A robot-combat team fights in the 15 lb class and loses bouts whenever its machine is flipped, or is still apart when its turn comes. It needs a two-wheeled combat robot with a vertical spinning weapon: three a year counting spares, the first in the driver's hands this season. The team's mark is a crown, which spectators behind the robot must recognise. The robot fights on a steel floor with seams, among flying chips, and travels in the team's existing case.

The team owns chargers for six-cell lithium packs. Event rules ask for a main cut-off reached from outside, a power light, a weapon lock for handling, and a stop of all motors when radio is lost.

The builder is a general job shop with mills, lathes, saws and welding, and has suppliers for cut, bent, cast, moulded and printed parts, gears, heat treatment and circuit boards.

| Target | Value |
|---|---|
| Mass, ready to fight | 6.8 kg at most (class rule) |
| Travel case, inside | 550 wide × 360 long × 280 mm high |
| Weapon tip speed | at least 80 m/s at 22.2 V; never over 112 m/s (event rule) |
| Energy stored in the weapon | at least 600 J |
| Peak torque | 4.8 N m at each wheel, 1.6 N m at the weapon |
| Driving speed | at least 3.5 m/s at 22.2 V |
| Supply and bout | 22.2 V, 3 minutes |
| Opponent resting on the front | 67 N |
| After a flip | still drives |
| Crown | at least 220 mm wide |
| Batteries out for charging | within 3 minutes |
| Cost per robot | about €6,000, no tooling budget |

---

### What a fight does to 6.8 kg

The robot weighs 6.8 × 9.81 = 67 N. I size for three cases:

- **Landing on one wheel at 30 g:** 67 × 30 = 2 kN.
- **Dead stop in a ram at 200 g:** this throws each 180 g pack forward with 0.18 × 9.81 × 200 = 350 N.
- **Weapon blow on a single tooth:** I aim for 15 kN.

### Layout choices

The weapon turns at the front between two tall uprights, with its motor behind it. The drives lie on one axis, a gearmotor and wheel to each side. Packs sit ahead of the gearboxes, because motor and weapon fill the middle.

| Choice | Taken | Alternative | Why it loses |
|---|---|---|---|
| Weapon drive | belt, 24 to 48 teeth | bars straight on the motor shaft | 900 × 25.2 V = 22,680 rpm, or 214 m/s at 90 mm radius; the rule is 112 |
| Striker | two 12 mm bars, 67 mm between centres | one 24 mm bar mid-axle | 15,000 × 176/4 ÷ 482 = 1,370 MPa in the axle |
| Wheel reduction | two planetary stages, 19:1 | one stage, 4.36:1 | 30 A × 0.0105 × 4.36 = 1.4 N m, against 4.8 |
| Wheel support | its own two bearings | gearbox shaft alone | 2,000 N × 16.5 mm ÷ 26 mm³ = 1,270 MPa in a 6 mm hexagon |
| Wedge mounts | plastic ribs | aluminium ribs | over twice the mass, and they pass each shock to the frame |
| Electrics holders | printed nylon | moulded | a €3,000 mould adds €1,000 to each robot at three a year |

### The weapon and its axle

Tooth radius is 90 mm. With the axle 111.5 mm up, the tooth clears the floor by 21.5 mm and the uprights end at 240 mm, inside the case. The fork tips lead the tooth by 25 mm, so they get under an opponent first.

The axle is fixed, 17 mm thick, in 42CrMo4 at 42 HRC. A tooth struck with 15 kN sits 54.5 mm from one upright and 121.5 mm from the other: 15,000 × 54.5 × 121.5 / 176 ÷ 470 mm³ = 1,200 MPa, about its yield; the 470 mm³ allows for the 6.75 mm bore under the right bar. A needle bearing of 15 kN static capacity lies under each bar. A tube and two spacers touch the bearings only at their inner rings, so the axle nut clamps the stack without loading the rollers.

Two 6 mm dowels carry torque from each bar to the hub; four M5 screws only clamp. The motor gives 80 A × 0.0106 × 2 × 0.95 = 1.6 N m at the weapon, which pulls the belt with 1.6 / 0.038 = 42 N. Slots in the motor bridge give 3 mm of travel to tension it.

The uprights are 8 mm 7075 trusses. Each has a foot let 4 mm into an inner rail, so edges take the blow before the screws do. A 15 kN blow puts 15 × 121.5/176 = 10.4 kN on the nearer one: at 55 MPa per kN, 570 MPa, over its yield of about 500.

### Keeping knocks out of the gearbox

Each wheel, its axle and a tie flange are drawn into one stiff spool by three M4 bolts. The spool runs in a plain bush in the gearbox rail and a 696 bearing in the outer bracket. In the 2 kN landing the bush takes 2 × 66/77.5 = 1.7 kN of its 7 kN. The gearbox's hexagon turns the wheel through a socket with 0.2 mm of play, so it carries torque only.

Torque at the wheel is 30 A × 0.0105 × 19 × 0.81 = 4.8 N m at peak and 2.4 N m rated. The tyre slips at about 0.7 N m, so the motor rarely works hard.

### A front that gives, a back that rolls

The wedges are 5 mm 7075 plates at 45°. Polycarbonate and polyethylene ribs carry them, with barrel nuts instead of threads in plastic. An opponent's 67 N on the toe, 40 mm beyond the rib, gives 67 × 40 ÷ (48 × 5²/6) = 13 MPa. On a fork's tip it gives 67 × 2.8 ÷ (8 × 2²/6) = 35 MPa.

The crown is 2.5 mm sheet leaning 30° forward on the uprights' rear edges. On its back the robot rests on both tyres and the crown's tip. Every other piece stays about 2.5 mm or more inside that line.

### Power and leads

Two 1,100 mAh packs in parallel allow 2.2 Ah × 0.8 × 60/3 = 35 A on average through a bout; I estimate 31 A. The controllers limit current to 80 + 30 + 30 = 140 A, or 70 A a pack. The screw switch, rated 160 A, cuts every load. All stators are fixed to the frame, so no lead crosses a joint. Clips hold the pack leads away from the spinning motor cans.

A motor 5 % faster than its nominal 900 rpm/V would break the 112 m/s rule on full packs, so the weapon controller has a throttle limit. Each robot first runs up in a closed test box, on full packs, at 80 %. The limit then rises to full throttle or to 11,340 rpm, which is 107 m/s, whichever comes first.

Without a brake the weapon would coast on after radio loss. Its controller therefore brakes at zero throttle and on radio loss, with a strength set to start at 80 A: 80 × 0.0106 × 2 = 1.7 N m. At 10,000 rpm, 800 J means 2 × 800 / 1,047 = 1.5 N m s. The brake fades with the speed, so the time constant is 1.5 / 1.7 = 0.9 s, and 5 % of the speed is left after about 3 s. On full packs the weapon holds 1,030 J; if the motor's 315 g stator took it all, it would warm by 1,030 ÷ (315 × 0.4) = 8 °C. A controller without power can't brake, so the driver stops the weapon before the main switch is opened.

### Making three a year

| Pieces | Material | Process, and what it asks |
|---|---|---|
| Inner and gearbox rails, outer brackets | 6061-T6 | milled from plate; inside corners of 2.5 mm radius or more |
| Uprights | 7075-T6 | laser-cut blank, outline and seats milled in one set-up |
| Bulkheads, motor bridge | 7075-T6 | milled; edges tapped in a jig |
| Floor, wedges, crown | 7075-T6 | laser-cut flat, no bends |
| Bars, forks | 450 HB wear steel | laser-cut, seats bored; no threads in hard plate |
| Hub, large pulley, wheels | 7075-T6 | turned, then milled |
| Weapon axle | 42CrMo4 | turned, hardened, ground |
| Inner ribs, guards; wedge ribs | PC; HDPE | routed from sheet |
| Lids | PP | laser-cut |
| Channel, cages, trays, clips | PA12 | powder-printed, with threaded inserts |
| Tyres | natural rubber | laser-cut, with lugs that key into the rim |

Motors, gearboxes, bearings, belt, small pulley, switch, packs and controllers are bought.

### Assembly and pit work

1. Inner rails, each with bulkhead, inner rib and fork, go on the floor.
2. Gearbox rails drop over the bulkheads with their gearmotors.
3. The loom is wired on the bench and laid in whole.
4. The weapon tower is built separately and lowered between the rails.
5. Cages, wheel spools, outer brackets, guards and wedges close the sides.
6. Crown, packs and lids come last.

A pack comes out after two screws, one lid and one plug.

### Check against the brief

| Target | Verdict |
|---|---|
| 6.8 kg | to be tested: estimate 6.79 kg, so weigh every robot |
| Case | met: 479 × 320 × 240 mm in 550 × 360 × 280 mm |
| Tip speed, at least 80 m/s | to be tested under air drag; 94 m/s unloaded |
| Tip speed, at most 112 m/s | to be tested: 107 m/s unloaded on full packs, at the motor's nominal 900 rpm/V; the margin is under 5 %, so each robot is measured on full packs, and the throttle limit holds a faster motor to 107 m/s too |
| 600 J | to be tested: estimate 800 J |
| Peak torques | to be tested: 4.85 and 1.61 N m rest on guessed efficiencies; if short, gear down, as both have speed to spare |
| 3.5 m/s | to be tested under load; 4.2 m/s unloaded |
| 22.2 V | met: six 3.7 V cells a pack, as the chargers need |
| 3-minute bout | to be tested: 31 A estimated, 35 A available |
| 67 N on the front | met: 13 MPa in the wedge and 35 in a fork, which yield at about 500 and over 1,000 |
| Drives after a flip | not met yet: on its back both tyres touch, but it can also come to rest on its nose or side with the wheels off the floor |
| Crown 220 mm | met: 255 mm |
| Cut-off, light, weapon lock | met: switch worked from above, lamp wired after it; 1.6 N m puts 57 N on the lock pin, and 120 MPa in its groove, of about 500 |
| Stop on radio loss | to be tested before each event: the drives' controllers cut the power, and the weapon's brakes it to 5 % of its speed in about 3 s by the sum above; time the stop, and check the heat of motor and controller |
| Packs out in 3 minutes | to be tested: four screws, two lids, two plugs |
| €6,000 | not costed, so quotes are needed before release; served by flat laser-cut parts, printed holders and bought gearmotors |
| Seams and chips | to be tested: fork tips turn up 1.5 mm, so ask for the seams' height; the drive motors' vents may need screens |
| Ready in time | not shown: time a rebuild, and get suppliers' dates for this season |

Open points and limits:

- A dead stop on one tooth within a millisecond averages 17 kN, which is more than the axle and the nearer upright bear without bending. This stays open: a 20 mm axle, larger bearings and uprights over 10 mm thick must be worked out before release.
- Mass has almost no margin, so other pieces must get lighter first.
- The fuses open only on a short; the controllers' current limits protect the wiring.
- The lamp's leads are 124 mm long and would reach a tooth at about 138 mm, so they must not be cut longer.
- The crown's middle point may bend in a hard landing; if drop tests show it, the sheet must be thicker.

### Still stuck on its side

The side guards need outer faces that the robot can't lie on, and the nose a shape that tips it over, both tried from every rest. What they weigh must come off elsewhere.

The model that follows has neither shape, and that holds up its release.

design.py (build123d, millimetres) builds the pieces and their assembly, and ends with product, the parts list, where each made piece names the folder of its shop programs. Its other words: bodies: what moves as one, the first standing still; joins: how the copies of a body hold; joints: a tree, each at 0 in the pose drawn; loose: taken away before the rest moves; couples: gears, screws, belts and cables; rolls: how it runs on the floor; cables: drawn only; order: each copy with the way it comes from, and how far; show: about six seconds of the product at work; along: threaded on before the wire is fixed; carries: the load of its use; yearly: how many are made in a year; spec: the ratings, loads, sizes and flows of such a product; drives: what moves each axis. Part 1 of 4:

FILE: design.py
"""Crown combat robot: a two-wheeled vertical spinner of the 15 lb class.

x runs across the robot, +y is forward, and the wheels' axis lies at y = 0.
Walls are drawn in side view (X forward, Y up) and round pieces about Z.
A corner of an outline is (x, y) or (x, y, radius).
"""
import math
from collections import namedtuple

from build123d import *


SIDES = LEFT, RIGHT = -1, 1
LEAD_IN = 0.5
EDGE_BREAK = 0.3
SEAM = 0.6  # half the width of the groove where two parts of a case meet
SLIP = 0.02  # comes off a shaft that slides into a reamed or bored hole
PRESS = 0.02
PITCH = {3: 0.5, 4: 0.7, 5: 0.8, 6: 1, 8: 1.25}  # ISO metric coarse
CLEARANCE = {3: 3.4, 4: 4.5, 5: 5.5, 6: 6.6, 8: 9}
COUNTERSINK = {3: 6.8, 4: 9, 5: 11.3}  # for ISO 10642 heads
INSERT = {3: (4, 4), 4: (5, 6)}  # heat-set inserts: hole, length
BARREL_D, BARREL_LENGTH, BARREL_PLAY = {4: 8, 5: 10}, 10, 0.2  # barrel nuts, by their thread
DRILL_POINT, JIG_POINT = 140, 118  # carbide drills on mill and lathe; HSS drills on the drill press

# ---------------------------------------------------------------- frame
# All distances fore and aft, and the side outlines of the walls
WHEEL_D = 75  # the tyre's full height
WHEEL_Z = WHEEL_D / 2
DECK_Z = 13  # top of the floor plate
TOP_Z = 69  # top of the rails
TAIL_Y = -26
RAIL_T = 12
INNER_X, GEAR_X, BRACKET_X = 80, 132, 211  # inner faces of the three red brackets

FLOOR_T = 2.5
FLOOR_FRONT, FLOOR_THROAT_Y = 136, 98  # at the sides, and behind the weapon
FLOOR_NOTCH_X, FLOOR_NOTCH_Y = (14, 97), 10  # under the drive motors
FLOOR_VENT, FLOOR_VENT_Y = (24, 16), (3, 67, 88, 109)  # under gearboxes and packs
INNER_FOOT_Y = (60, 129)
GEAR_FOOT_Y = (-19, 57.5)
RIB_FOOT_Y = 122

BULKHEAD_Y, BULKHEAD_T = 40, 10  # ties inner rail, gearbox rail and outer bracket together
BULKHEAD_TOP, BEAM_TOP, BEAM_END_Z = 42, 27, (10, 32)  # between the rails, across the wheel's bay, at the bracket
BEAM_FLARE_X, BEAM_LET_IN, BEAM_PLAY = (188, 197), 2, 0.05
BULKHEAD_SCREW_Z, BEAM_SCREW_Z = (19, 36), (15.5, 27)

INNER_REAR, INNER_SHOULDER_Y = 37, 106
INNER_TOE_Z = 29  # 4 above the top corner of the toe that carries the fork
INNER_WINDOWS = (((42, 43, 3), (51, 43, 3), (51, 60, 3), (42, 60, 3)), ((67, 18, 3), (108, 18, 3), (108, 25, 3), (67, 25, 3)),
                 ((116, 29, 3), (150, 29, 3), (116, 54, 3)), ((135, 17, 3), (150, 17, 3), (150, 24, 3), (135, 24, 3)))

GEAR_FRONT, GEAR_TOP, GEAR_SLOPE_Y = 65, 56.5, -15
EAR_Y, EAR_Z = 21, 62  # the gearbox rail's ear, under the lid
EAR_SCREW_Y, EAR_WAY_D = 27.5, 8  # this screw's end is the peg that holds the lid's tail in place; it goes in through the rail's foot
EAR_PILOT = 3.6  # for an ST3.9 thread-forming screw in solid aluminium
GEAR_THROAT_Y, GEAR_SILL = (17, 34), 46
GEAR_WINDOWS = (((40, 43, 3), (50, 43, 3), (50, 64, 3), (40, 64, 3)), ((-12, 16.5, 2.6), (20, 16.5, 2.6), (20, 22.5, 2.6), (-12, 22.5, 2.6)))
PAD_T = 2
RAIL_PAD_Z = (16, 47.5)
NUT_BAR, NUT_BAR_LENGTH = 12, 31
NUT_BAR_PITCH = 18
NUT_BAR_X, NUT_BAR_Y = GEAR_X - NUT_BAR_LENGTH / 2, TAIL_Y + NUT_BAR / 2

BRACKET_Z = (9, 55)
BRACKET_REAR = -22
BRACKET_STEP_Y, BRACKET_THIN = 17, 8  # behind the step it is thinner, and clears the tie flange
BRACKET_NOSE_Y, BRACKET_NOSE_Z = (27, 53), (9, 35)
BRACKET_WINDOW = ((-7, 13, 4.5), (14, 13, 4.5), (14, 26, 4.5), (-7, 26, 4.5))
CAP_Z = (19, 45)
CAP_LENGTH, CAP_PITCH = 20, 12
CAP_NOTCH_Z = (CAP_Z[0] + CAP_LENGTH / 2 + 1, CAP_Z[1] - CAP_LENGTH / 2)
CAP_NOTCH_Y = (BRACKET_REAR - 3, -3)

LID_X, LID_Y, LID_T = 96.5, (20, 127), 4  # the lid over the pack and its plug
LID_TONGUE, LID_SLIDE = (4, 9), 5  # the tongue slides under the upright
LID_SCREW_Y = (57, 121)  # in the gearbox rail, in the cage's post
LID_STUD_X, LID_STUD_Y = (107.5, 122.5), 25.5  # on the left only
STUD_D, STUD_PILOT = 3.9, 3.1

# ---------------------------------------------------------------- armour
WEDGE_X = 64
WEDGE_LENGTH, WEDGE_T = 171, 5
WEDGE_ANGLE = 45
WEDGE_Y = 197  # where its underside would meet the floor
WEDGE_GAP = 1  # under its toe
WEDGE_LAND = 0.5  # left at the edge where the toe is ground level
WEDGE_KNEES = (48, 102.5)  # from its inner end

INNER_RIB_T, WEDGE_RIB_T, GUARD_T = INNER_X - WEDGE_X, 10, 12  # plastic shock mounts of the wedges
WEDGE_RIB_X, GUARD_X = GEAR_X + RAIL_T, BRACKET_X + RAIL_T
INNER_RIB_HEEL_Y, INNER_RIB_EYE_R, WEDGE_RIB_REAR, GUARD_REAR = 148, 9, BULKHEAD_Y + BULKHEAD_T, 14
WEDGE_RIB_WINDOW = ((70, 21, 6), (108, 21, 6), (108, 53, 6), (100, 61, 6), (70, 61, 6))
GUARD_BACK_Y = (40, 100)  # its top edge rises between these
GUARD_WINDOW = ((44, 17, 6), (143, 17, 5), (100, 60, 6), (44, 47, 6))
INNER_RIB_SCREWS, WEDGE_RIB_SCREWS, GUARD_SCREWS = (60, 84), (50, 82), (50, 84)  # up the wedge's slope
WEDGE_NUT_DEPTH, RIB_FOOT_NUT_DEPTH = 15, 11  # of the barrel nuts that take these screws and the floor's
GUARD_BOLTS = ((22, 18.5), (22, 29.5), (22, 46.5))
GUARD_MAIN_BOLT = (32, WHEEL_Z)
GUARD_SLEEVE = (10, 8.2, GUARD_T + 0.2)  # keeps the main screw from crushing the guard
STRETCH_BOLT, RIB_BOLT = (58, 47.5), (58, 32.5)
STRETCH_SPACER = (8, 5.3, 19.5)  # outside, bore, length; a long bolt keeps its tension as the rib settles
RIB_PLATE = (15, 30)  # spreads both bolts' force over the soft rib
BOLT_POCKET = (9.5, 6.2)

FORK_T = 8
FORK_BOLTS = ((118, 20), (159, 20))  # the rear one
FORK_SLEEVE = (14, 6.2, INNER_RIB_T + 0.5)  # the nuts clamp metal on metal, past the rib
FORK_SPIGOT, FORK_SEAT_DEPTH = (9, 4), 4.5  # the sleeves' ends dowel fork and rail
FORK_HEAD_POCKET = (11, 4)
FORK_HEEL, FORK_HEEL_R = 8, 7  # metal round the rear bolt
FORK_BELLY, FORK_BACK = (190, 10, 150), (164, 30, 20)
FORK_WINDOWS = (((127, 16, 3), (149, 15.5, 3), (149, 24.5, 3), (127, 24, 3)), ((170, 15, 3), (197, 13.5, 2), (197, 18, 2), (170, 24, 3)))
FORK_TIP_Y, FORK_SKID, FORK_TIP_T = 282, 12, 1  # the tips lead the tooth by 25
FORK_LIFT = 1.5  # the tip is turned up, to ride over the floor's seams

# ---------------------------------------------------------------- wheel drives
# Places along the axis are distances from the robot's middle.
CAN_D, MOTOR_BASE_D, GEARBOX_D = 35, 33, 35.5
MOTOR_STUB_X, BELL_X, CAN_X, SKIRT_X = 47, 49.5, 56.5, 87
MOTOR_BASE_X, ADAPTER_X, RING_X = 91.5, 95, 99.5
CASE_SCREW_X = (103, 128.5)
GEAR_MODULE, SUN_TEETH, RING_TEETH = 0.8, 11, 37  # two like stages
STAGE_RATIO = 1 + RING_TEETH / SUN_TEETH
GEAR_PILOT, GEAR_PCD = (22, 2.5), 28  # face of a 36 mm planetary gearbox: pilot, four M3
GEAR_PILOT_DEPTH = GEAR_PILOT[1] + 0.5
GEAR_SCREW_POCKET = (6, 4)
OUTPUT_AF, OUTPUT_X = 6, (135, 143.5)  # a hexagon; it only turns the wheel
BUSH, BUSH_FLANGE = (14, 16, 10), (22, 1)  # in the gearbox rail; it carries the wheel
COUPLING_AF, COUPLING_ROOM = OUTPUT_AF + 0.2, 0.8  # the wheel floats on the hexagon, so that no knock reaches the gearbox
WHEEL_FLOAT, BUSH_PLAY = 0.3, 0.05

TYRE_T = 10
RIM_D, WHEEL_FLANGE_D, WHEEL_FLANGE_T = 54, 62, 1.2  # a flange on either side keeps the tyre on
WHEEL_X = WEDGE_RIB_X + BUSH_FLANGE[1] + WHEEL_FLOAT
TYRE_X = WHEEL_X + WHEEL_FLANGE_T
LUGS, LUG_D = 6, 6  # the tyre's lugs in the rim
WHEEL_FACE_X, WHEEL_FACE_D = 155, 45
WHEEL_HOLE_D, WHEEL_HOLE_PCD = 12, 31
WHEEL_HOLLOW_D, WHEEL_HOLLOW_DEPTH = 33, 7  # in the web's inner face, from this diameter out to the rim
HEX_AF = 8
SPIGOT_D, SPIGOT_LENGTH = 6, 6
SLEEVE_X, SLEEVE_D = 191.5, 9.5
AXLE_NECK = (7.8, 2)  # the round shoulder between hexagon and sleeve
FLANGE_X, FLANGE_D, FLANGE_T, FLANGE_NOSE_D = 206, 29.5, 7, 8
TIE_PCD = 22
TIE_BOSS, TIE_POCKET = (7, 4.5), (7.5, 4.2)  # diameter, height
END_BEARING = (6, 15, 5)  # 696
END_BEARING_X, END_BEARING_RELIEF = GUARD_X - BRACKET_THIN, 12.5

# ---------------------------------------------------------------- weapon tower
UPRIGHT_X, UPRIGHT_T = 88, 8
OUTER_X = UPRIGHT_X + UPRIGHT_T
UPRIGHT_TOP, UPRIGHT_TIP_R = 240, 5.5
# A truss of triangles: 1 kN at the axle gives 55 MPa, so the pair bears 18 kN. The horn of its nose lands before the belt does
UPRIGHT_FRONT = ((150, 88, 30), (183, 88, 22), (214, 146, 12), (158, 148, 25), (99, UPRIGHT_TOP, UPRIGHT_TIP_R))
UPRIGHT_WINDOWS = (((35, 72, 4), (55, 72, 4), (51, 107, 4), (35, 107, 4)), ((66, 69, 4), (98, 71, 3), (61, 108, 3)),
                   ((107, 83, 8), (143, 100, 3), (143, 108, 3), (70, 112, 3)), ((41, 122, 3), (146, 118, 4), (157, 136, 4), (92, 236, 3)),
                   ((192, 122, 3), (202, 141, 3), (174, 141, 2)), ((11, 72, 3), (21, 72, 3), (21, 100, 3), (11, 90, 3)))
TAB_Y, TAB_Z, TAB_PLAY, TAB_ROOT_R = (56, 110), (30, 70), 0.1, 8  # the upright's foot, let into the inner rail
TAB_SCREWS = ((65, 58), (79, 58), (103, 38))
TAB_WINDOW = ((61, 35, 4.5), (96, 35, 4.5), (96, 49, 4.5), (61, 49, 4.5))
RIB_SCREW = (102, 63)

ROD_Y, ROD_Z = 4, 74.5  # all of the back lies inside the line from tyre to crown, so the robot can drive on its back
ROOT_R = 9.5  # of the upright, round the cross rod
ROD_END_D, ROD_SHOULDER_X, ROD_SLEEVE_D = 7, 71, 10
ROD_END_X = OUTER_X - 0.5  # short of flush, so that its end screw clamps the upright
BELL_GUARD_T, BELL_GUARD_Z = 12, 58  # the clamp that the pinch screw draws shut
BELL_GUARD_SCREW_Y = -9
BELL_WINDOW = ((14, 62.5, 3.2), (32, 62.5, 3.2), (32, 73, 3.2), (14, 77, 3.2))
BELL_HOOK, BELL_HOOK_PLAY = (10, 6), 0.3  # length and height of its nose, which lies on the inner rail
SLIT = 2.5
LAMP_AT = (28, 84.5)
LAMP_D, LAMP_HEIGHT, LAMP_HOLE = 13, 5, 8

CROWN_T = 2.5  # 150 N on its middle point give 390 MPa; the uprights take a landing
CROWN_LEAN = 30
CROWN_Z = 82
CROWN_SCREWS = (31.5, 62.5)  # this and the outline: up the slope from its lowest point
CROWN_CORNER, CROWN_CORNER_R = (96, 18.5), 8
CROWN_BALLS = ((0, 169.5, 10), (68, 134, 10), (120, 97, 7.5))
CROWN_NECK_R = 5
CROWN_FLANK = ((99, 31), (104.5, 48.5), (115.5, 78), (122, 93))
CROWN_OUTER_VALLEY = ((117, 95), (110, 84.5), (96, 74), (85.5, 70.5), (76, 72), (69, 84), (66.5, 103), (70, 127))
CROWN_INNER_VALLEY = ((64, 128), (58, 113), (43, 96), (31.5, 92), (20, 97), (9.5, 119), (5.5, 143), (3.5, 163))

# ---------------------------------------------------------------- weapon
BELT_PITCH, BELT_TEETH, BELT_WIDTH = 5, 90, 9  # HTD 5M; the belt itself
BELT_BACK, BELT_LAND = 1.17, 0.57  # outside and inside the pitch line
BELT_TOOTH = ((0.55, 1.95), (1.1, 1.5), (1.4, 0.8), (1.5, 0))
SMALL_TEETH, LARGE_TEETH = 24, 48
GROOVE_W, GROOVE_DEPTH = 3.2, 2.2
SMALL_R, LARGE_R = (teeth * BELT_PITCH / math.tau for teeth in (SMALL_TEETH, LARGE_TEETH))
BELT_FREE = BELT_PITCH * (BELT_TEETH - (SMALL_TEETH + LARGE_TEETH) / 2)
BELT_CENTRES = (BELT_FREE + math.sqrt(BELT_FREE**2 - 8 * (LARGE_R - SMALL_R) ** 2)) / 4
MOTOR_Y, MOTOR_Z = 38, 76
AXLE_Z = 111.5
BELT_RISE = math.asin((AXLE_Z - MOTOR_Z) / BELT_CENTRES)
BELT_SPREAD = math.asin((LARGE_R - SMALL_R) / BELT_CENTRES)
BELT_RUN = BELT_CENTRES * math.cos(BELT_SPREAD)
AXLE_Y = MOTOR_Y + BELT_CENTRES * math.cos(BELT_RISE)

MOTOR_D, MOTOR_X, MOTOR_NOSE_X = 43, (-58.5, 36), 38.5
MOTOR_SHAFT_D, MOTOR_FLAT = 8, 0.5
VENT_X, VENT_ANGLES = -51, (202, 216, 232)
PULLEY_X, TEETH_X = (41.5, 60), (44.5, 57.5)
SMALL_FLANGE_D = 47
BELT_X = sum(TEETH_X) / 2
CLAMP_X, CLAMP_T, CLAMP_D = (-39.5, 16), 10, 52
CLAMP_SCREW_PITCH = 11
PINCH_REACH, PINCH_NOSE, PINCH_LUG = 30, 35, (-10, 9)  # from the motor's axis: screw, end of the lug, its faces
BRIDGE_Z, BRIDGE_W, BRIDGE_T = 110, 25, 8  # carries the motor clamps
BRIDGE_SCREW_PITCH = 12
BRIDGE_WINDOWS, BRIDGE_WINDOW_W = ((-72, -50), (-29, 5.5), (26.5, 72)), 15
BELT_TRAVEL = 3

BAR_X = 27.5
BAR_T = 12
BAR_FACE_X = BAR_X + BAR_T
TOOTH_R, TOOTH_LEAD = 90, 10
ARM_BACK, ARM_FRONT = ((-18, -12), (-11, -58), (1, -88)), ((5, -60, 30), (14, -12))
WEIGHT_R, WEIGHT_NECK = 61, (9, 20)  # the neck: half its width, and its height over the axle
WEIGHT_EDGES = (-24.8, 29.5)  # these balance the tooth; the built rotor is trimmed at them with a grinder
BAR_BOSS_R, BAR_ROOT_R = 29.5, 12
BAR_PCD, BAR_SCREWS = 47, 4
BAR_DOWEL = (6, 20)  # two in each bar carry the blow's torque: 18 kN each, of the 25 that shear them
HUB_SPIGOT_D, HUB_PILOT, HUB_SHORT = 36, 3, 0.3  # the hub: it stands out of the right bar, and stops short in the left
HUB_FLANGE_D, HUB_FLANGE_T = 2 * BAR_BOSS_R, 8
HUB_WAIST_D, HUB_BORE = 31, 23
HUB_ENDS = (HUB_SHORT - BAR_FACE_X, BAR_FACE_X + HUB_PILOT)
PULLEY_FOOT_D, PULLEY_WEB_X, PULLEY_RIM_BORE = 70, 45.5, 68  # the large pulley
PULLEY_WINDOW_D, PULLEY_WINDOW_PCD = 11, 55
# A needle bearing of 15 kN lies under each bar
BEARING, BEARING_RACE_D = (17, 30, 13), 22  # NA 4903
LOCATING, LOCATING_LEDGE = (17, 30, 18), 1  # NKIB 5903; its inner ring stands out at either side
BEARING_X = (HUB_ENDS[0], HUB_ENDS[1] - LOCATING[2])
PULLEY_FLOAT = 0.1  # the pulley seats on the bar, and its lip traps the outer ring
BEARING_CAP = 46  # traps the left bearing and its dowels, and keeps chips out
TUBE_D, TUBE_BORE = 21.5, 17.25  # these bear on the inner rings only
SPACER_FOOT = (47, 8)
SPACER_HOLLOW = (25, 41, 5.5)  # in the foot: inside, outside, depth
AXLE_END_X, AXLE_STUD_X = OUTER_X - 0.5, 120
AXLE_M, AXLE_THREAD_DEPTH, AXLE_DRILL_DEPTH = 8, 16, 78
AXLE_HRC = 42  # it yields at 15 kN on one tooth, or 22 kN on both
AXLE_RELIEF = (6.2, 3)
AXLE_WASHER, AXLE_COLLAR = (37, 4), (13, 4.5)
LOCK_AT = (0, 28)  # weapon lock, from the axle; it goes in from either side
LOCK_SEAT, LOCK_HOLE = 8, 8.2  # in the upright; in bar and pulley
LOCK_D, LOCK_LENGTH = LOCK_SEAT - 0.1, OUTER_X - BAR_X - 1
LOCK_KNOB_D, LOCK_NECK_D, LOCK_KNOB_Z = 14, 9, (1.5, 7.5, 10.5)
LOCK_RING, LOCK_GROOVE_W = (5.5, 1.5), 2  # an O-ring, squeezed 17 % in the upright, keeps the pin in

# ---------------------------------------------------------------- electrics
SWITCH_W, SWITCH_Y, SWITCH_Z = 40, (-30, -8), (24.5, 54.5)
SWITCH_COVER_Z = 46.5
SWITCH_SCREW_X, SWITCH_SCREW_Z, SWITCH_POCKET = 10, 35, (9, 8)
SWITCH_KEY_Y = -22

PRINT_WALL, PRINT_PLAY, BOSS_D = 1.5, 0.2, 8
CHANNEL_FRONT, CHANNEL_TOP = 98, 47.5  # holds switch, board and receiver, behind the tooth's circle
CHANNEL_FLOOR, CHANNEL_BACK, CHANNEL_NOSE, KEEL_W = 2, 7, 6, 8
GUSSET, GUSSET_LENGTH = 6, 22  # braces the keel against a knock on the switch
KEEL_SCREW_Y = (2, 48, 90)
COVER_TUCK, COVER_LIP_Z = 3, 52  # the cover's tail slides under a lip of the channel
NOSE_PLATE_T, NOSE_SCREW_X, NOSE_SCREW_Z = 3, 12, 36  # armour in the weapon's throat
MAIN_LEAD_X, MAIN_LEAD_Z = 7, 45  # the leads to the switch
MAIN_D, POWER_D, WEAPON_PHASE_D, DRIVE_LEAD_D, PHASE_D, SIGNAL_D = 4.8, 4, 3.5, 2.6, 2, 1.2  # silicone wire of 10, 12, 14, 16, 18 and 26 AWG

BOARD_W, BOARD_LENGTH, BOARD_T = 35, 90, 1.6
BOARD_Y, BOARD_Z = 45.5, 28.5
BOARD_HOLE_D = 3.2
BOARD_HOLES = [(side * x, y) for side in SIDES for x, y in ((13.5, 4.5), (5, 86.5))]
SWITCH_PAD_Y, HEADER = 11.5, (6, 69)
PACK_PAD_X, PACK_PAD_Y = 10.5, (29.5, 41.5)  # plus, then minus
WEAPON_PAD_X, WEAPON_PAD_Y = -PACK_PAD_X, (61.5, 49.5)
DRIVE_PAD_X, DRIVE_PAD_Y = 13.5, (77, 83)
SIGNAL_PAD, THROTTLE_PAD = (13.5, 87.5), (-15.5, 55.5)
LAMP_SOCKET_Y, LAMP_PITCH, LAMP_WINDOW = 69.5, 2, (8, 6.5)  # JST PH at the board's left edge, plugged through the cover

PACK, PACK_X, PACK_Y = (34, 73, 39), 114, 88.5  # lifts straight out with its foam
PACK_PAD_T, PACK_PAD_ROOM, SIDE_PAD_T, END_PAD = 3, 2, 1.5, (30, 24)  # foam under, beside and behind the pack, squeezed by a third: room to swell
LID_PAD, LID_PAD_Y = (26, 46, 20), 95  # foam under the lid, squeezed by a quarter; the balance lead lies beside it
CAGE_WALL, CAGE_TOP = 2, 45
CAGE_NOSE = 5  # the front wall, which stops the pack in a ram
CAGE_VENTS, CAGE_VENT_PITCH, CAGE_VENT = 2, 19, (14, 20)
WEAPON_ESC, WEAPON_ESC_X, WEAPON_ESC_Y = (14, 44, 24), -69.5, 68  # on edge, behind the left wedge
DRIVE_ESC, DRIVE_ESC_X, DRIVE_ESC_Y = (17, 30, 7), 68, 70  # on the floor, which cools it
TRAY_Y, TRAY_ROOF, TRAY_FOOT_X = (58, 84), 2, 55
LAMP_CLIP, LAMP_CLIP_MOUTH, LAMP_CLIP_X = (6, 4, 2.2), 0.8, -64  # inside; on the left tray, it keeps the lamp's leads from the teeth
RECEIVER, RECEIVER_Z = (22, 5, 11), 35.5

Connector = namedtuple("Connector", "width height socket plug")  # the last two are lengths
XT90, MR30, WEAPON_PLUG = Connector(21, 10, 17, 10), Connector(12, 5.5, 11, 6), Connector(26, 10, 16, 10)  # plugs and leads
PACK_SOCKET_X, PACK_SOCKET_Y, PACK_SOCKET_Z = 113, 33, 27.4  # it faces up, with a finger's room ahead and behind
HOLDER_SCREW_X = [PACK_SOCKET_X + 4 * way for way in (-1, 1)]
WEAPON_SOCKET_X = -52.5
CLIP_X, CLIP_FEET_Y, CLIP_GAP, CLIP_HEIGHT = 50, (15.5, 33), 4.2, 7.5  # holds the pack's leads on the floor, clear of the spinning can

UP = (Align.CENTER, Align.CENTER, Align.MIN)
DOWN = (Align.CENTER, Align.CENTER, Align.MAX)


# ================================================================ features
Drilling = namedtuple("Drilling", "at along d depth blind thread thread_depth sink point", defaults=(False, 0, 0, 0, JIG_POINT))


def plain(at, along, d, depth, sink=0):
    return Drilling(at, along, d, depth, sink=sink)


def tapped_through(at, along, size, depth):
    return Drilling(at, along, size - PITCH[size], depth, False, size, depth)


def tapped_blind(at, along, size, length):
    return Drilling(at, along, size - PITCH[size], length + 3 * PITCH[size], True, size, length)


def point_length(d, angle=DRILL_POINT):
    return d / 2 / math.tan(math.radians(angle / 2))


def drill(holes):
    """Cuts the holes into the part that is being built."""
    for hole in holes:
        with Locations(Plane(origin=hole.at, z_dir=hole.along)):
            Cylinder(hole.d / 2, hole.depth, align=UP, mode=Mode.SUBTRACT)
            if hole.thread:
                Cylinder(hole.thread / 2, hole.thread_depth, align=UP, mode=Mode.SUBTRACT)
            if hole.sink:
                Cone(hole.sink / 2, 0, hole.sink / 2, align=UP, mode=Mode.SUBTRACT)
            if hole.blind:
                with Locations((0, 0, hole.depth)):
                    Cone(hole.d / 2, 0, point_length(hole.d, hole.point), align=UP, mode=Mode.SUBTRACT)


def seat(at, along, d, depth, lead_in=LEAD_IN):
    """Cuts a flat-bottomed round seat with a chamfered mouth."""
    with Locations(Plane(origin=at, z_dir=along)):
        Cylinder(d / 2, depth, align=UP, mode=Mode.SUBTRACT)
        if lead_in:
            Cone(d / 2 + lead_in, d / 2, lead_in, align=UP, mode=Mode.SUBTRACT)


def outline(*corners):
    """A sketch through corners, rounded where they have a radius."""
    with BuildSketch() as shape:
        Polygon(*[corner[:2] for corner in corners], align=None)
        for x, y, radius in (corner for corner in corners if len(corner) == 3):
            fillet(shape.vertices().sort_by_distance((x, y, 0))[0], radius)
    return shape.sketch


def half_section(outside, inside=()):
    """The sketch of a turned piece from its (diameter, z) points, both lists with z rising."""
    inside = inside or [(0, outside[0][1]), (0, outside[-1][1])]
    points = [(d / 2, z) for d, z in [*outside, *inside[::-1]]]
    with BuildSketch(Plane.XZ) as section:
        Polygon(*dict.fromkeys(points), align=None)
    return section.sketch


def barrel(d, start, end, first=EDGE_BREAK, last=EDGE_BREAK):
    """Points of one outside diameter with a chamfer at either end; a negative chamfer opens a bore."""
    return list(dict.fromkeys([(d - 2 * first, start), (d, start + abs(first)), (d, end - abs(last)), (d - 2 * last, end)]))


def circle_of(pcd, count, start=0):
    turns = [math.radians(start + 360 * k / count) for k in range(count)]
    return [(pcd / 2 * math.cos(turn), pcd / 2 * math.sin(turn)) for turn in turns]


def on_circle(sketch, radius):
    """The corners where arms and lugs leave a boss."""
    return [corner for corner in sketch.vertices() if math.isclose(math.hypot(corner.X, corner.Y), radius, abs_tol=1e-3) and abs(corner.Y) > 1]


def other_hand(make, about=Plane.XY):
    with BuildPart() as mirrored:
        add(make())
        mirror(about=about, mode=Mode.REPLACE)
    return mirrored.part


def under_wedge(z):
    """The point of the wedge's underside at height z."""
    return WEDGE_Y - z / math.tan(math.radians(WEDGE_ANGLE)), z


def barrel_nut_holes(size, mouth, along, depth, thickness):
    """A screw's way into the edge of a plastic wall, and the seat of its nut across it."""
    at = Vector(*mouth) + Vector(*along) * depth
    return (Drilling((*mouth, thickness / 2), (*along, 0), CLEARANCE[size], depth + 7.5, True),
            plain((at.X, at.Y, thickness), (0, 0, -1), BARREL_D[size] + BARREL_PLAY, thickness))


def wedge_fixings(places, thickness):
    sin, cos = math.sin(math.radians(WEDGE_ANGLE)), math.cos(math.radians(WEDGE_ANGLE))
    return zip(*[barrel_nut_holes(4, under_wedge(up * sin), (-sin, -cos), WEDGE_NUT_DEPTH, thickness) for up in places])


def cross_holes(places, size, thickness):
    return [plain((*at, thickness), (0, 0, -1), CLEARANCE[size], thickness) for at in places]


def cross_sinks(places, size, thickness):
    return [plain((*at, thickness), (0, 0, -1), CLEARANCE[size], thickness, COUNTERSINK[size]) for at in places]


def cross_taps(places, size, thickness):
    return [tapped_through((*at, thickness), (0, 0, -1), size, thickness) for at in places]


def foot_taps(places, thickness, length=10.5):
    return [tapped_blind((y, DECK_Z, thickness / 2), (0, 1, 0), 5, length) for y in places]


# ================================================================ frame
RAIL_MID_X, BULKHEAD_MID_Y = GEAR_X + RAIL_T / 2, BULKHEAD_Y + BULKHEAD_T / 2
FOOT_SCREWS = [*[(INNER_X + RAIL_T / 2, y) for y in INNER_FOOT_Y], (NUT_BAR_X, BULKHEAD_MID_Y), *[(RAIL_MID_X, y) for y in GEAR_FOOT_Y], (NUT_BAR_X, NUT_BAR_Y)]
RIB_FOOT = (WEDGE_RIB_X + WEDGE_RIB_T / 2, RIB_FOOT_Y)
PACK_Z, CAGE_FRONT = DECK_Z + PACK_PAD_ROOM, PACK_Y + PACK[1] / 2
CAGE_FEET = [(RAIL_MID_X, GEAR_FRONT + 6), (RAIL_MID_X, LID_SCREW_Y[1]), (OUTER_X + 4, CAGE_FRONT + BOSS_D / 2)]
TRAY_FEET = [(TRAY_FOOT_X, TRAY_Y[0] + BOSS_D / 2), (TRAY_FOOT_X, TRAY_Y[1] - BOSS_D / 2)]
CLIP_FEET = [(CLIP_X, y) for y in CLIP_FEET_Y]
FLUSH_SCREWS = [*[(0, y) for y in KEEL_SCREW_Y], *[(side * x, y) for feet in (CAGE_FEET, TRAY_FEET, CLIP_FEET) for side in SIDES for x, y in feet]]
FLOOR_SINKS = [plain((x, y, 0), (0, 0, 1), CLEARANCE[3], FLOOR_T, COUNTERSINK[3]) for x, y in FLUSH_SCREWS]


def floor_sketch():
    wing, (tongue, tail) = RIB_FOOT[0] + 7, FLOOR_NOTCH_X
    half = [(tongue, SWITCH_Y[1], 4), (tongue, FLOOR_NOTCH_Y, 7), (tail, FLOOR_NOTCH_Y, 7), (tail, TAIL_Y, 2), (WEDGE_RIB_X, TAIL_Y, 1),
            (WEDGE_RIB_X, RIB_FOOT_Y - 16, 5), (wing, RIB_FOOT_Y - 8, 3), (wing, RIB_FOOT_Y + 7, 6), (OUTER_X + 8, FLOOR_FRONT, 20),
            (INNER_X + 0.5, FLOOR_FRONT, 4), (INNER_X + 0.5, FLOOR_THROAT_Y, 8)]
    with BuildSketch() as sketch:
        add(outline(*half, *[(-x, y, r) for x, y, r in half[::-1]]))
        with Locations(*[(side * PACK_X, y) for side in SIDES for y in FLOOR_VENT_Y]):
            RectangleRounded(*FLOOR_VENT, 5, mode=Mode.SUBTRACT)
        with Locations(*[(side * x, y) for side in SIDES for x, y in [*FOOT_SCREWS, RIB_FOOT]]):
            Circle(CLEARANCE[5] / 2, mode=Mode.SUBTRACT)
    return sketch.sketch


def make_floor():
    with BuildPart() as floor:
        extrude(floor_sketch(), FLOOR_T)
        drill(FLOOR_SINKS)
    return floor.part


TAB_DEPTH = INNER_X + RAIL_T - UPRIGHT_X
BULKHEAD_SCREWS, BEAM_SCREWS = ([(BULKHEAD_MID_Y, z) for z in heights] for heights in (BULKHEAD_SCREW_Z, BEAM_SCREW_Z))
INNER_RAIL_HOLES = [*cross_holes([*BULKHEAD_SCREWS, RIB_SCREW], 5, RAIL_T), *cross_holes([*FORK_BOLTS, *TAB_SCREWS], 6, RAIL_T)]
INNER_RAIL_FEET = foot_taps(INNER_FOOT_Y, RAIL_T)


def inner_rail_sketch():
    toe = FORK_BOLTS[1][0] + 8
    with BuildSketch() as sketch:
        add(outline((INNER_REAR, DECK_Z), (toe, DECK_Z), (toe, INNER_TOE_Z - 4, 4), (INNER_SHOULDER_Y, TOP_Z, 6), (INNER_REAR, TOP_Z, 4)))
        for window in (*INNER_WINDOWS, TAB_WINDOW):
            add(outline(*window), mode=Mode.SUBTRACT)
    return sketch.sketch


def tab_pocket_sketch():
    rear, front, sill, above = TAB_Y[0] - TAB_PLAY, TAB_Y[1] + TAB_PLAY, ROD_Z - ROOT_R - TAB_PLAY, TOP_Z + 25
    return outline((0, sill), (rear, sill, 6), (rear, TAB_Z[0], 5.5), (front, TAB_Z[0], 5.5), (front, TAB_Z[1] - 1, TAB_ROOT_R), (front + 20, TAB_Z[1] + 8),
                   (front + 20, above), (0, above))


def make_inner_rail_right():
    with BuildPart() as rail:
        extrude(inner_rail_sketch(), RAIL_T)
        extrude(Plane.XY.offset(RAIL_T) * tab_pocket_sketch(), -TAB_DEPTH, mode=Mode.SUBTRACT)
        for at in FORK_BOLTS:
            seat((*at, 0), (0, 0, 1), FORK_SPIGOT[0], FORK_SEAT_DEPTH, EDGE_BREAK)
            seat((*at, RAIL_T), (0, 0, -1), *FORK_HEAD_POCKET, 0)
        drill([*INNER_RAIL_HOLES, *INNER_RAIL_FEET])
    return rail.part


def make_inner_rail_left():
    return other_hand(make_inner_rail_right)


# The bulkhead is drawn as seen from behind.
BULKHEAD_X = (INNER_X + RAIL_T, BRACKET_X + BEAM_LET_IN)
BULKHEAD_HOLES = [
    *[tapped_blind((BULKHEAD_X[0], z, BULKHEAD_T / 2), (1, 0, 0), 5, 9.5) for z in BULKHEAD_SCREW_Z],
    tapped_blind((GEAR_X, BULKHEAD_SCREW_Z[1], BULKHEAD_T / 2), (-1, 0, 0), 5, 9.5),
    *[tapped_blind((BULKHEAD_X[1], z, BULKHEAD_T / 2), (-1, 0, 0), 5, 11.5) for z in BEAM_SCREW_Z],
    *foot_taps([NUT_BAR_X], BULKHEAD_T),
    *[tapped_blind((x, BULKHEAD_TOP, BULKHEAD_T / 2), (0, -1, 0), 3, 6.5) for x in HOLDER_SCREW_X],
]


def bulkhead_sketch():
    """Its beam passes under the gearbox rail, whose notch has room for the fillet."""
    (inner, outer), (flare, end), (low, high) = BULKHEAD_X, BEAM_FLARE_X, BEAM_END_Z
    return outline((inner, DECK_Z), (flare, DECK_Z, 10), (end, low, 3), (outer, low), (outer, high), (end, high, 3), (flare, BEAM_TOP, 10), (GEAR_X, BEAM_TOP, 2.6),
                   (GEAR_X, BULKHEAD_TOP), (inner, BULKHEAD_TOP))


def make_bulkhead():
    with BuildPart() as bulkhead:
        extrude(bulkhead_sketch(), BULKHEAD_T)
        drill(BULKHEAD_HOLES)
    return bulkhead.part


GEAR_SCREWS = [(y, WHEEL_Z + z) for y, z in circle_of(GEAR_PCD, 4, 45)]
GEAR_RAIL_HOLES = [*cross_holes(GEAR_SCREWS, 3, RAIL_T), *cross_holes([STRETCH_BOLT, BULKHEAD_SCREWS[1]], 5, RAIL_T), *cross_taps([RIB_BOLT], 6, RAIL_T)]
GEAR_RAIL_FEET = foot_taps(GEAR_FOOT_Y, RAIL_T)
GEAR_RAIL_EDGE_HOLES = [
    tapped_blind((TAIL_Y, sum(RAIL_PAD_Z) / 2, RAIL_T / 2), (1, 0, 0), 5, 9),
    plain((EAR_SCREW_Y, TOP_Z, RAIL_T / 2), (0, -1, 0), EAR_PILOT, TOP_Z - EAR_Z),
    plain((EAR_SCREW_Y, DECK_Z, RAIL_T / 2), (0, 1, 0), EAR_WAY_D, GEAR_SILL - DECK_Z + 2),
    tapped_blind((LID_SCREW_Y[0], TOP_Z, RAIL_T / 2), (0, -1, 0), 3, 7.5),
]
BEAM_SEAT_Y = (BULKHEAD_Y - BEAM_PLAY, BULKHEAD_Y + BULKHEAD_T + BEAM_PLAY)


def gearbox_rail_sketch():
    (rear, front), (back, throat), arch = BEAM_SEAT_Y, GEAR_THROAT_Y, BEAM_TOP + 3.5
    with BuildSketch() as sketch:
        add(outline((TAIL_Y, DECK_Z), (rear, DECK_Z), (rear, arch, 2.6), (front, arch, 2.6), (front, DECK_Z), (GEAR_FRONT, DECK_Z), (GEAR_FRONT, TOP_Z, 4),
                    (EAR_Y, TOP_Z, 1), (EAR_Y, EAR_Z, 1), (throat, EAR_Z, 2.6), (throat, GEAR_SILL, 2.6), (back + 3, GEAR_SILL, 3), (back - 4, GEAR_TOP, 4),
                    (GEAR_SLOPE_Y, GEAR_TOP), (TAIL_Y, RAIL_PAD_Z[1])))
        for window in GEAR_WINDOWS:
            add(outline(*window), mode=Mode.SUBTRACT)
    return sketch.sketch


def make_gearbox_rail_right():
    with BuildPart() as rail:
        extrude(gearbox_rail_sketch(), RAIL_T)
        seat((0, WHEEL_Z, 0), (0, 0, 1), GEAR_PILOT[0], GEAR_PILOT_DEPTH)
        seat((0, WHEEL_Z, RAIL_T), (0, 0, -1), BUSH[1], RAIL_T)
        seat((*STRETCH_BOLT, 0), (0, 0, 1), *BOLT_POCKET, 0)
        for at in GEAR_SCREWS:
            seat((*at, RAIL_T), (0, 0, -1), *GEAR_SCREW_POCKET, 0)
        drill([*GEAR_RAIL_HOLES, *GEAR_RAIL_FEET, *GEAR_RAIL_EDGE_HOLES])
    return rail.part


def make_gearbox_rail_left():
    return other_hand(make_gearbox_rail_right)


CAP_SCREW_Z = [z + way * CAP_PITCH / 2 for z in CAP_Z for way in (-1, 1)]
BRACKET_STEP = RAIL_T - BRACKET_THIN
BRACKET_HOLES = [*cross_taps(GUARD_BOLTS, 5, RAIL_T), *cross_taps([GUARD_MAIN_BOLT], 8, RAIL_T), *cross_sinks(BEAM_SCREWS, 5, RAIL_T)]
BRACKET_EDGE_HOLES = [tapped_blind((BRACKET_REAR, z, RAIL_T - BRACKET_THIN / 2), (1, 0, 0), 4, 9.5) for z in CAP_SCREW_Z]


def bracket_sketch():
    (low, high), (root, nose) = BRACKET_Z, BRACKET_NOSE_Y
    with BuildSketch() as sketch:
        add(outline((BRACKET_REAR, low), *[(nose, z, 3) for z in BRACKET_NOSE_Z], (root, high, 6), (BRACKET_REAR, high)))
        add(outline(*BRACKET_WINDOW), mode=Mode.SUBTRACT)
    return sketch.sketch


def cap_notch_sketch():
    """The notch between the two caps; it opens the bearing's seat to the rear."""
    with BuildSketch() as sketch:
        with Locations((sum(CAP_NOTCH_Y) / 2, sum(CAP_NOTCH_Z) / 2)):
            SlotCenterToCenter(CAP_NOTCH_Y[1] - CAP_NOTCH_Y[0], CAP_NOTCH_Z[1] - CAP_NOTCH_Z[0])
    return sketch.sketch


def make_outer_bracket_right():
    with BuildPart() as bracket:
        extrude(bracket_sketch(), RAIL_T)
        with Locations((BRACKET_STEP_Y, WHEEL_Z, 0)):
            Box(WHEEL_D, WHEEL_D, BRACKET_STEP, align=(Align.MAX, Align.CENTER, Align.MIN), mode=Mode.SUBTRACT)
        with Locations((BULKHEAD_MID_Y, WHEEL_Z, 0)):  # the groove that locates it on the bulkhead
            Box(BEAM_SEAT_Y[1] - BEAM_SEAT_Y[0], WHEEL_D, BEAM_LET_IN, align=UP, mode=Mode.SUBTRACT)
        seat((0, WHEEL_Z, BRACKET_STEP), (0, 0, 1), *END_BEARING[1:])
        seat((0, WHEEL_Z, 0), (0, 0, 1), END_BEARING_RELIEF, RAIL_T, 0)
        extrude(cap_notch_sketch(), BRACKET_STEP + END_BEARING[2], mode=Mode.SUBTRACT)
        drill([*BRACKET_HOLES, *BRACKET_EDGE_HOLES])
    return bracket.part


def make_outer_bracket_left():
    return other_hand(make_outer_bracket_right)


NUT_BAR_HOLES = [
    *[tapped_through((way * NUT_BAR_PITCH / 2, -NUT_BAR / 2, 0), (0, 1, 0), 5, NUT_BAR) for way in (-1, 1)],
    tapped_through((0, 0, -NUT_BAR / 2), (0, 0, 1), 5, NUT_BAR),
]


def make_nut_bar():
    with BuildPart() as bar:
        Box(NUT_BAR_LENGTH, NUT_BAR, NUT_BAR)
        drill(NUT_BAR_HOLES)
    return bar.part


def make_pad(length, width, size, places):
    """A wear pad that takes the knocks on the robot's tail."""
    with BuildPart() as pad:
        with BuildSketch():
            RectangleRounded(length, width, 1)
            with Locations(*[(x, 0) for x in places]):
                Circle(CLEARANCE[size] / 2, mode=Mode.SUBTRACT)
        extrude(amount=PAD_T)
    return pad.part


def make_tail_pad():
    return make_pad(NUT_BAR_LENGTH, NUT_BAR, 5, (-NUT_BAR_PITCH / 2, NUT_BAR_PITCH / 2))


def make_rail_pad():
    return make_pad(RAIL_PAD_Z[1] - RAIL_PAD_Z[0], RAIL_T, 5, (0,))


def make_bracket_cap():
    return make_pad(CAP_LENGTH, BRACKET_THIN, 4, (-CAP_PITCH / 2, CAP_PITCH / 2))


def lid_holes(side):
    down = (0, 0, -1)
    return [*[plain((side * RAIL_MID_X, y, LID_T), down, CLEARANCE[3], LID_T, COUNTERSINK[3]) for y in LID_SCREW_Y],
            *[plain((side * x, LID_STUD_Y, LID_T), down, STUD_PILOT, LID_T) for x in LID_STUD_X if side == LEFT]]


def lid_sketch(side):
    (rear, front), tip, heel = LID_Y, LID_X - LID_TONGUE[0], LID_Y[1] - LID_TONGUE[1]
    corners = [(LID_X, rear, 4), (WEDGE_RIB_X, rear, 6), (WEDGE_RIB_X, front, 3), (tip, front, 1), (tip, heel, 1), (LID_X, heel, 1)]
    with BuildSketch() as sketch:
        add(outline(*[(side * x, y, r) for x, y, r in corners[::side]]))
        with Locations((side * (RAIL_MID_X - LID_SLIDE / 2), EAR_SCREW_Y)):
            SlotCenterToCenter(LID_SLIDE, CLEARANCE[4], mode=Mode.SUBTRACT)
    return sketch.sketch


def make_lid(side):
    with BuildPart() as lid:
        extrude(lid_sketch(side), LID_T)
        drill(lid_holes(side))
    return lid.part


def make_lid_left():
    return make_lid(LEFT)


def make_lid_right():
    return make_lid(RIGHT)


# ================================================================ armour
WEDGE_SCREWS = [(x + thickness / 2, up) for x, thickness, places in ((WEDGE_X, INNER_RIB_T, INNER_RIB_SCREWS),
                (WEDGE_RIB_X, WEDGE_RIB_T, WEDGE_RIB_SCREWS), (GUARD_X, GUARD_T, GUARD_SCREWS)) for up in places]
WEDGE_HOLES = [plain((x - WEDGE_X, up, WEDGE_T), (0, 0, -1), CLEARANCE[4], WEDGE_T, COUNTERSINK[4]) for x, up in WEDGE_SCREWS]


WEDGE_SINE = math.sin(math.radians(WEDGE_ANGLE))
WEDGE_BEVEL = WEDGE_T - WEDGE_LAND
WEDGE_HEEL = WEDGE_GAP / WEDGE_SINE  # where the bevel leaves the underside
WEDGE_TOE = WEDGE_HEEL - WEDGE_BEVEL / math.tan(math.radians(WEDGE_ANGLE))


def wedge_sketch():
    cut_away, top = BRACKET_Z[0] / WEDGE_SINE, TOP_Z / WEDGE_SINE
    return outline((0, WEDGE_TOE), (WEDGE_KNEES[0], WEDGE_TOE, 10), (WEDGE_KNEES[1], cut_away, 10), (WEDGE_LENGTH, cut_away, 6),
                   (WEDGE_LENGTH, top, 6), (0, top, 6))


def make_wedge_left():
    with BuildPart() as wedge:
        extrude(wedge_sketch(), WEDGE_T)
        bevel = Plane.YZ * outline((WEDGE_TOE, 0), (WEDGE_HEEL, 0), (WEDGE_TOE, WEDGE_BEVEL))
        extrude(bevel, WEDGE_LENGTH, both=True, mode=Mode.SUBTRACT)
        drill(WEDGE_HOLES)
    return wedge.part


def make_wedge_right():
    return other_hand(make_wedge_left, Plane.YZ)


INNER_RIB_EDGE_HOLES, INNER_RIB_NUTS = wedge_fixings(INNER_RIB_SCREWS, INNER_RIB_T)
INNER_RIB_HOLES = [*cross_holes([RIB_SCREW], 5, INNER_RIB_T), plain((*FORK_BOLTS[1], INNER_RIB_T), (0, 0, -1), FORK_SLEEVE[0] + 0.1, INNER_RIB_T), *INNER_RIB_NUTS]


def inner_rib_sketch():
    (y, z), eye, low = RIB_SCREW, INNER_RIB_EYE_R, DECK_Z - FLOOR_T - 2
    return outline((INNER_RIB_HEEL_Y, low, 6), (FORK_BOLTS[1][0] + 12, low, 6), (*under_wedge(2 * DECK_Z), 6), (*under_wedge(TOP_Z), 2), (y + eye, z + eye, 20),
                   (y - eye, z + eye, 8), (y - eye, z - 4, 6))


def make_inner_rib():
    with BuildPart() as rib:
        extrude(inner_rib_sketch(), INNER_RIB_T)
        drill([*INNER_RIB_HOLES, *INNER_RIB_EDGE_HOLES])
    return rib.part


WEDGE_RIB_WAYS, WEDGE_RIB_NUTS = wedge_fixings(WEDGE_RIB_SCREWS, WEDGE_RIB_T)
RIB_FOOT_WAY, RIB_FOOT_NUT = barrel_nut_holes(5, (RIB_FOOT_Y, DECK_Z), (0, 1), RIB_FOOT_NUT_DEPTH, WEDGE_RIB_T)
WEDGE_RIB_HOLES = [*cross_holes([STRETCH_BOLT], 5, WEDGE_RIB_T), *cross_holes([RIB_BOLT], 6, WEDGE_RIB_T), *WEDGE_RIB_NUTS, RIB_FOOT_NUT]
WEDGE_RIB_EDGE_HOLES = [*WEDGE_RIB_WAYS, RIB_FOOT_WAY]


def wedge_rib_sketch():
    """Its rear edge butts on the bulkhead, which takes the wedge's thrust."""
    with BuildSketch() as sketch:
        add(outline((WEDGE_RIB_REAR, DECK_Z, 1), (*under_wedge(DECK_Z), 2), (*under_wedge(TOP_Z), 2), (WEDGE_RIB_REAR, TOP_Z, 8)))
        add(outline(*WEDGE_RIB_WINDOW), mode=Mode.SUBTRACT)
    return sketch.sketch


def make_wedge_rib():
    with BuildPart() as rib:
        extrude(wedge_rib_sketch(), WEDGE_RIB_T)
        drill([*WEDGE_RIB_HOLES, *WEDGE_RIB_EDGE_HOLES])
    return rib.part


def make_rib_plate():
    with BuildPart() as plate:
        with BuildSketch():
            with Locations((Vector(STRETCH_BOLT) + Vector(RIB_BOLT)) / 2):
                RectangleRounded(*RIB_PLATE, 4)
            for at, size in ((STRETCH_BOLT, 5), (RIB_BOLT, 6)):
                with Locations(at):
                    Circle(CLEARANCE[size] / 2, mode=Mode.SUBTRACT)
        extrude(amount=PAD_T)
    return plate.part


GUARD_EDGE_HOLES, GUARD_NUTS = wedge_fixings(GUARD_SCREWS, GUARD_T)
GUARD_HOLES = [*cross_holes(GUARD_BOLTS, 5, GUARD_T), plain((*GUARD_MAIN_BOLT, GUARD_T), (0, 0, -1), GUARD_SLEEVE[0] + 0.1, GUARD_T), *GUARD_NUTS]


def side_guard_sketch():
    low, high = BRACKET_Z
    with BuildSketch() as sketch:
        add(outline((GUARD_REAR, low, 5), (*under_wedge(low), 2), (*under_wedge(TOP_Z), 2), (GUARD_BACK_Y[1], TOP_Z, 10),
                    (GUARD_BACK_Y[0], high, 20), (GUARD_REAR, high, 5)))
        add(outline(*GUARD_WINDOW), mode=Mode.SUBTRACT)
    return sketch.sketch


def make_side_guard():
    with BuildPart() as guard:
        extrude(side_guard_sketch(), GUARD_T)
        drill([*GUARD_HOLES, *GUARD_EDGE_HOLES])
    return guard.part


def fork_sketch():
    """Its skid carries the robot's nose; under a blow it springs until the wedge's toe lands."""
    y, z = FORK_BOLTS[0]
    with BuildSketch() as sketch:
        add(outline((y - FORK_HEEL, z - FORK_HEEL, FORK_HEEL_R), FORK_BELLY, (FORK_TIP_Y - FORK_SKID, 0, 30), (FORK_TIP_Y, FORK_LIFT), (FORK_TIP_Y, FORK_LIFT + FORK_TIP_T),
                    FORK_BACK, (y - FORK_HEEL, z + FORK_HEEL, FORK_HEEL_R)))
        for window in FORK_WINDOWS:
            add(outline(*window), mode=Mode.SUBTRACT)
    return sketch.sketch


FORK_HOLES = cross_holes(FORK_BOLTS, 6, FORK_T)


def make_fork_right():
    with BuildPart() as fork:
        extrude(fork_sketch(), FORK_T)
        for at in FORK_BOLTS:
            seat((*at, FORK_T), (0, 0, -1), FORK_SPIGOT[0], FORK_SEAT_DEPTH, EDGE_BREAK)
        drill(FORK_HOLES)
    return fork.part


def make_fork_left():
    return other_hand(make_fork_right)


def tube_profile(d, bore, length, edge=EDGE_BREAK):
    return barrel(d, 0, length, edge, edge), barrel(bore, 0, length, -edge, -edge)


def make_turned(profile):
    with BuildPart() as turned:
        revolve(half_section(*profile), Axis.Z)
    return turned.part


STRETCH_SPACER_PROFILE, GUARD_SLEEVE_PROFILE = tube_profile(*STRETCH_SPACER), tube_profile(*GUARD_SLEEVE, 0.1)

FORK_SLEEVE_ENDS = (-FORK_SPIGOT[1], FORK_SLEEVE[2] + FORK_SPIGOT[1])
FORK_SLEEVE_PROFILE = (
    [*barrel(FORK_SPIGOT[0] - SLIP, FORK_SLEEVE_ENDS[0], 0, last=0), *barrel(FORK_SLEEVE[0], 0, FORK_SLEEVE[2]),
     *barrel(FORK_SPIGOT[0] - SLIP, FORK_SLEEVE[2], FORK_SLEEVE_ENDS[1], first=0)],
    barrel(FORK_SLEEVE[1], *FORK_SLEEVE_ENDS, -0.1, -0.1),
)


def make_fork_sleeve():
    return make_turned(FORK_SLEEVE_PROFILE)


def make_guard_sleeve():
    return make_turned(GUARD_SLEEVE_PROFILE)


def make_stretch_spacer():
    return make_turned(STRETCH_SPACER_PROFILE)


# ================================================================ wheel spools
# Three tie bolts, tightened to 0.6 N m, draw wheel and flange against the axle's hexagon. The spool that they make runs in the bush and the end bearing.
TIE_BOLTS = circle_of(TIE_PCD, 3, -90)
WHEEL_HOLES = circle_of(WHEEL_HOLE_PCD, 3, 90)
LUG_PLACES = circle_of(RIM_D, LUGS)
BOSS_LENGTH, WHEEL_WEB_T = WHEEL_X - OUTPUT_X[0] - COUPLING_ROOM, WHEEL_FACE_X - WHEEL_X
RIM_END, COUPLING_END = WHEEL_FLANGE_T + TYRE_T, OUTPUT_X[1] + COUPLING_ROOM - WHEEL_X
WHEEL_T = RIM_END + WHEEL_FLANGE_T
WHEEL_PROFILE = (
    [*barrel(BUSH[0] - BUSH_PLAY, -BOSS_LENGTH, 0, LEAD_IN, 0), *barrel(WHEEL_FLANGE_D, 0, WHEEL_FLANGE_T, 0, 0), *barrel(RIM_D, WHEEL_FLANGE_T, RIM_END, 0, 0),
     *barrel(WHEEL_FLANGE_D, RIM_END, WHEEL_T, 0, 0)],
    [*barrel(SPIGOT_D, -BOSS_LENGTH, WHEEL_WEB_T, -0.8, -EDGE_BREAK), *barrel(WHEEL_FACE_D, WHEEL_WEB_T, WHEEL_T, 0, -EDGE_BREAK)],
)
WHEEL_DRILLINGS = [plain((*at, 0), (0, 0, 1), CLEARANCE[4], WHEEL_WEB_T) for at in TIE_BOLTS]


def hexagon(across_flats, height):
    with BuildSketch(Plane.XY.offset(height)) as sketch:
        RegularPolygon(across_flats / 2, 6, major_radius=False)
    return sketch.sketch


def make_wheel():
    with BuildPart() as wheel:
        revolve(half_section(*WHEEL_PROFILE), Axis.Z)
        with BuildSketch():
            Circle(WHEEL_FACE_D / 2)
            Circle(WHEEL_HOLLOW_D / 2, mode=Mode.SUBTRACT)
        extrude(amount=WHEEL_HOLLOW_DEPTH, mode=Mode.SUBTRACT)
        for at in TIE_BOLTS:
            seat((*at, 0), (0, 0, 1), *TIE_POCKET, 0)
        for at in WHEEL_HOLES:
            seat((*at, 0), (0, 0, 1), WHEEL_HOLE_D, WHEEL_T, 0)
        for at in LUG_PLACES:
            seat((*at, 0), (0, 0, 1), LUG_D, RIM_END, 0)
        drill(WHEEL_DRILLINGS)
        extrude(hexagon(COUPLING_AF, COUPLING_END), -BOSS_LENGTH, mode=Mode.SUBTRACT)
    return wheel.part


def make_tyre():
    with BuildPart() as tyre:
        with BuildSketch():
            Circle(WHEEL_D / 2)
            Circle(RIM_D / 2, mode=Mode.SUBTRACT)
            with Locations(*LUG_PLACES):
                Circle(LUG_D / 2)
        extrude(amount=TYRE_T)
    return tyre.part


HEX_CORNERS = HEX_AF / math.cos(math.radians(30))
WHEEL_SHOULDER, JOURNAL_D = SLEEVE_X - WHEEL_FACE_X, END_BEARING[0] - SLIP
WHEEL_HEX_LENGTH = WHEEL_SHOULDER - AXLE_NECK[1]
WHEEL_AXLE_PROFILE = ([
    *barrel(SPIGOT_D - SLIP, -SPIGOT_LENGTH, 0, LEAD_IN, 0), *barrel(HEX_CORNERS + 0.2, 0, WHEEL_HEX_LENGTH, 0.7, 0.5),
    *barrel(AXLE_NECK[0], WHEEL_HEX_LENGTH, WHEEL_SHOULDER, 0, 0), *barrel(JOURNAL_D, WHEEL_SHOULDER, END_BEARING_X + END_BEARING[2] - WHEEL_FACE_X, 0, LEAD_IN),
], ())


def make_from_hexagon(profile):
    with BuildPart() as bar:
        revolve(half_section(*profile), Axis.Z)
        with BuildSketch():
            RegularPolygon(HEX_AF / 2, 6, major_radius=False)
        extrude(amount=UPRIGHT_TOP, both=True, mode=Mode.INTERSECT)
    return bar.part


def make_wheel_axle():
    return make_from_hexagon(WHEEL_AXLE_PROFILE)


AXLE_BORE = END_BEARING[0]
AXLE_SLEEVE_PROFILE = tube_profile(SLEEVE_D, AXLE_BORE, FLANGE_X - SLEEVE_X)


def make_axle_sleeve():
    return make_turned(AXLE_SLEEVE_PROFILE)


FLANGE_END = END_BEARING_X - FLANGE_X
FLANGE_PROFILE = ([*barrel(FLANGE_D, 0, FLANGE_T, 0, LEAD_IN), *barrel(FLANGE_NOSE_D, FLANGE_T, FLANGE_END, 0, 0)],
                  barrel(AXLE_BORE, 0, FLANGE_END, -EDGE_BREAK, 0))
FLANGE_HOLES = [tapped_through((*at, -TIE_BOSS[1]), (0, 0, 1), 4, TIE_BOSS[1] + FLANGE_T) for at in TIE_BOLTS]


def make_tie_flange():
    with BuildPart() as flange:
        revolve(half_section(*FLANGE_PROFILE), Axis.Z)
        with Locations(*TIE_BOLTS):
            Cylinder(TIE_BOSS[0] / 2, TIE_BOSS[1], align=DOWN)
        drill(FLANGE_HOLES)
    return flange.part


# ================================================================ weapon tower
LEAN = math.radians(CROWN_LEAN)
CROWN_OUT, CROWN_UP = Vector(-math.cos(LEAN), math.sin(LEAN), 0), Vector(math.sin(LEAN), math.cos(LEAN), 0)
ROOT_TANGENT = Vector(ROD_Y, ROD_Z, 0) + CROWN_OUT * ROOT_R


def on_back(z):
    """The point of the upright's rear edge at height z."""
    return ROOT_TANGENT.X + (z - ROOT_TANGENT.Y) * math.tan(LEAN), z


CROWN_FOOT = Vector(*on_back(CROWN_Z), 0)
LOCK_Y, LOCK_Z = AXLE_Y + LOCK_AT[0], AXLE_Z + LOCK_AT[1]
BRIDGE_SCREWS = [(MOTOR_Y + way * BRIDGE_SCREW_PITCH / 2, BRIDGE_Z + BRIDGE_T / 2) for way in (-1, 1)]
UPRIGHT_HOLES = [*cross_taps(TAB_SCREWS, 6, UPRIGHT_T), *cross_taps([RIB_SCREW], 5, UPRIGHT_T), *cross_holes(BRIDGE_SCREWS, 4, UPRIGHT_T)]
UPRIGHT_SEATS = [((ROD_Y, ROD_Z), ROD_END_D), (LAMP_AT, LAMP_HOLE), ((LOCK_Y, LOCK_Z), LOCK_SEAT), ((AXLE_Y, AXLE_Z), BEARING[0])]
MID_UPRIGHT = Vector(0, 0, UPRIGHT_T / 2)
UPRIGHT_EDGE_HOLES = [
    *[tapped_blind(tuple(CROWN_FOOT + CROWN_UP * up + MID_UPRIGHT), tuple(-CROWN_OUT), 4, 10) for up in CROWN_SCREWS],
    tapped_through(tuple(ROOT_TANGENT + MID_UPRIGHT), tuple(-CROWN_OUT), 4, ROOT_R - 2),
]
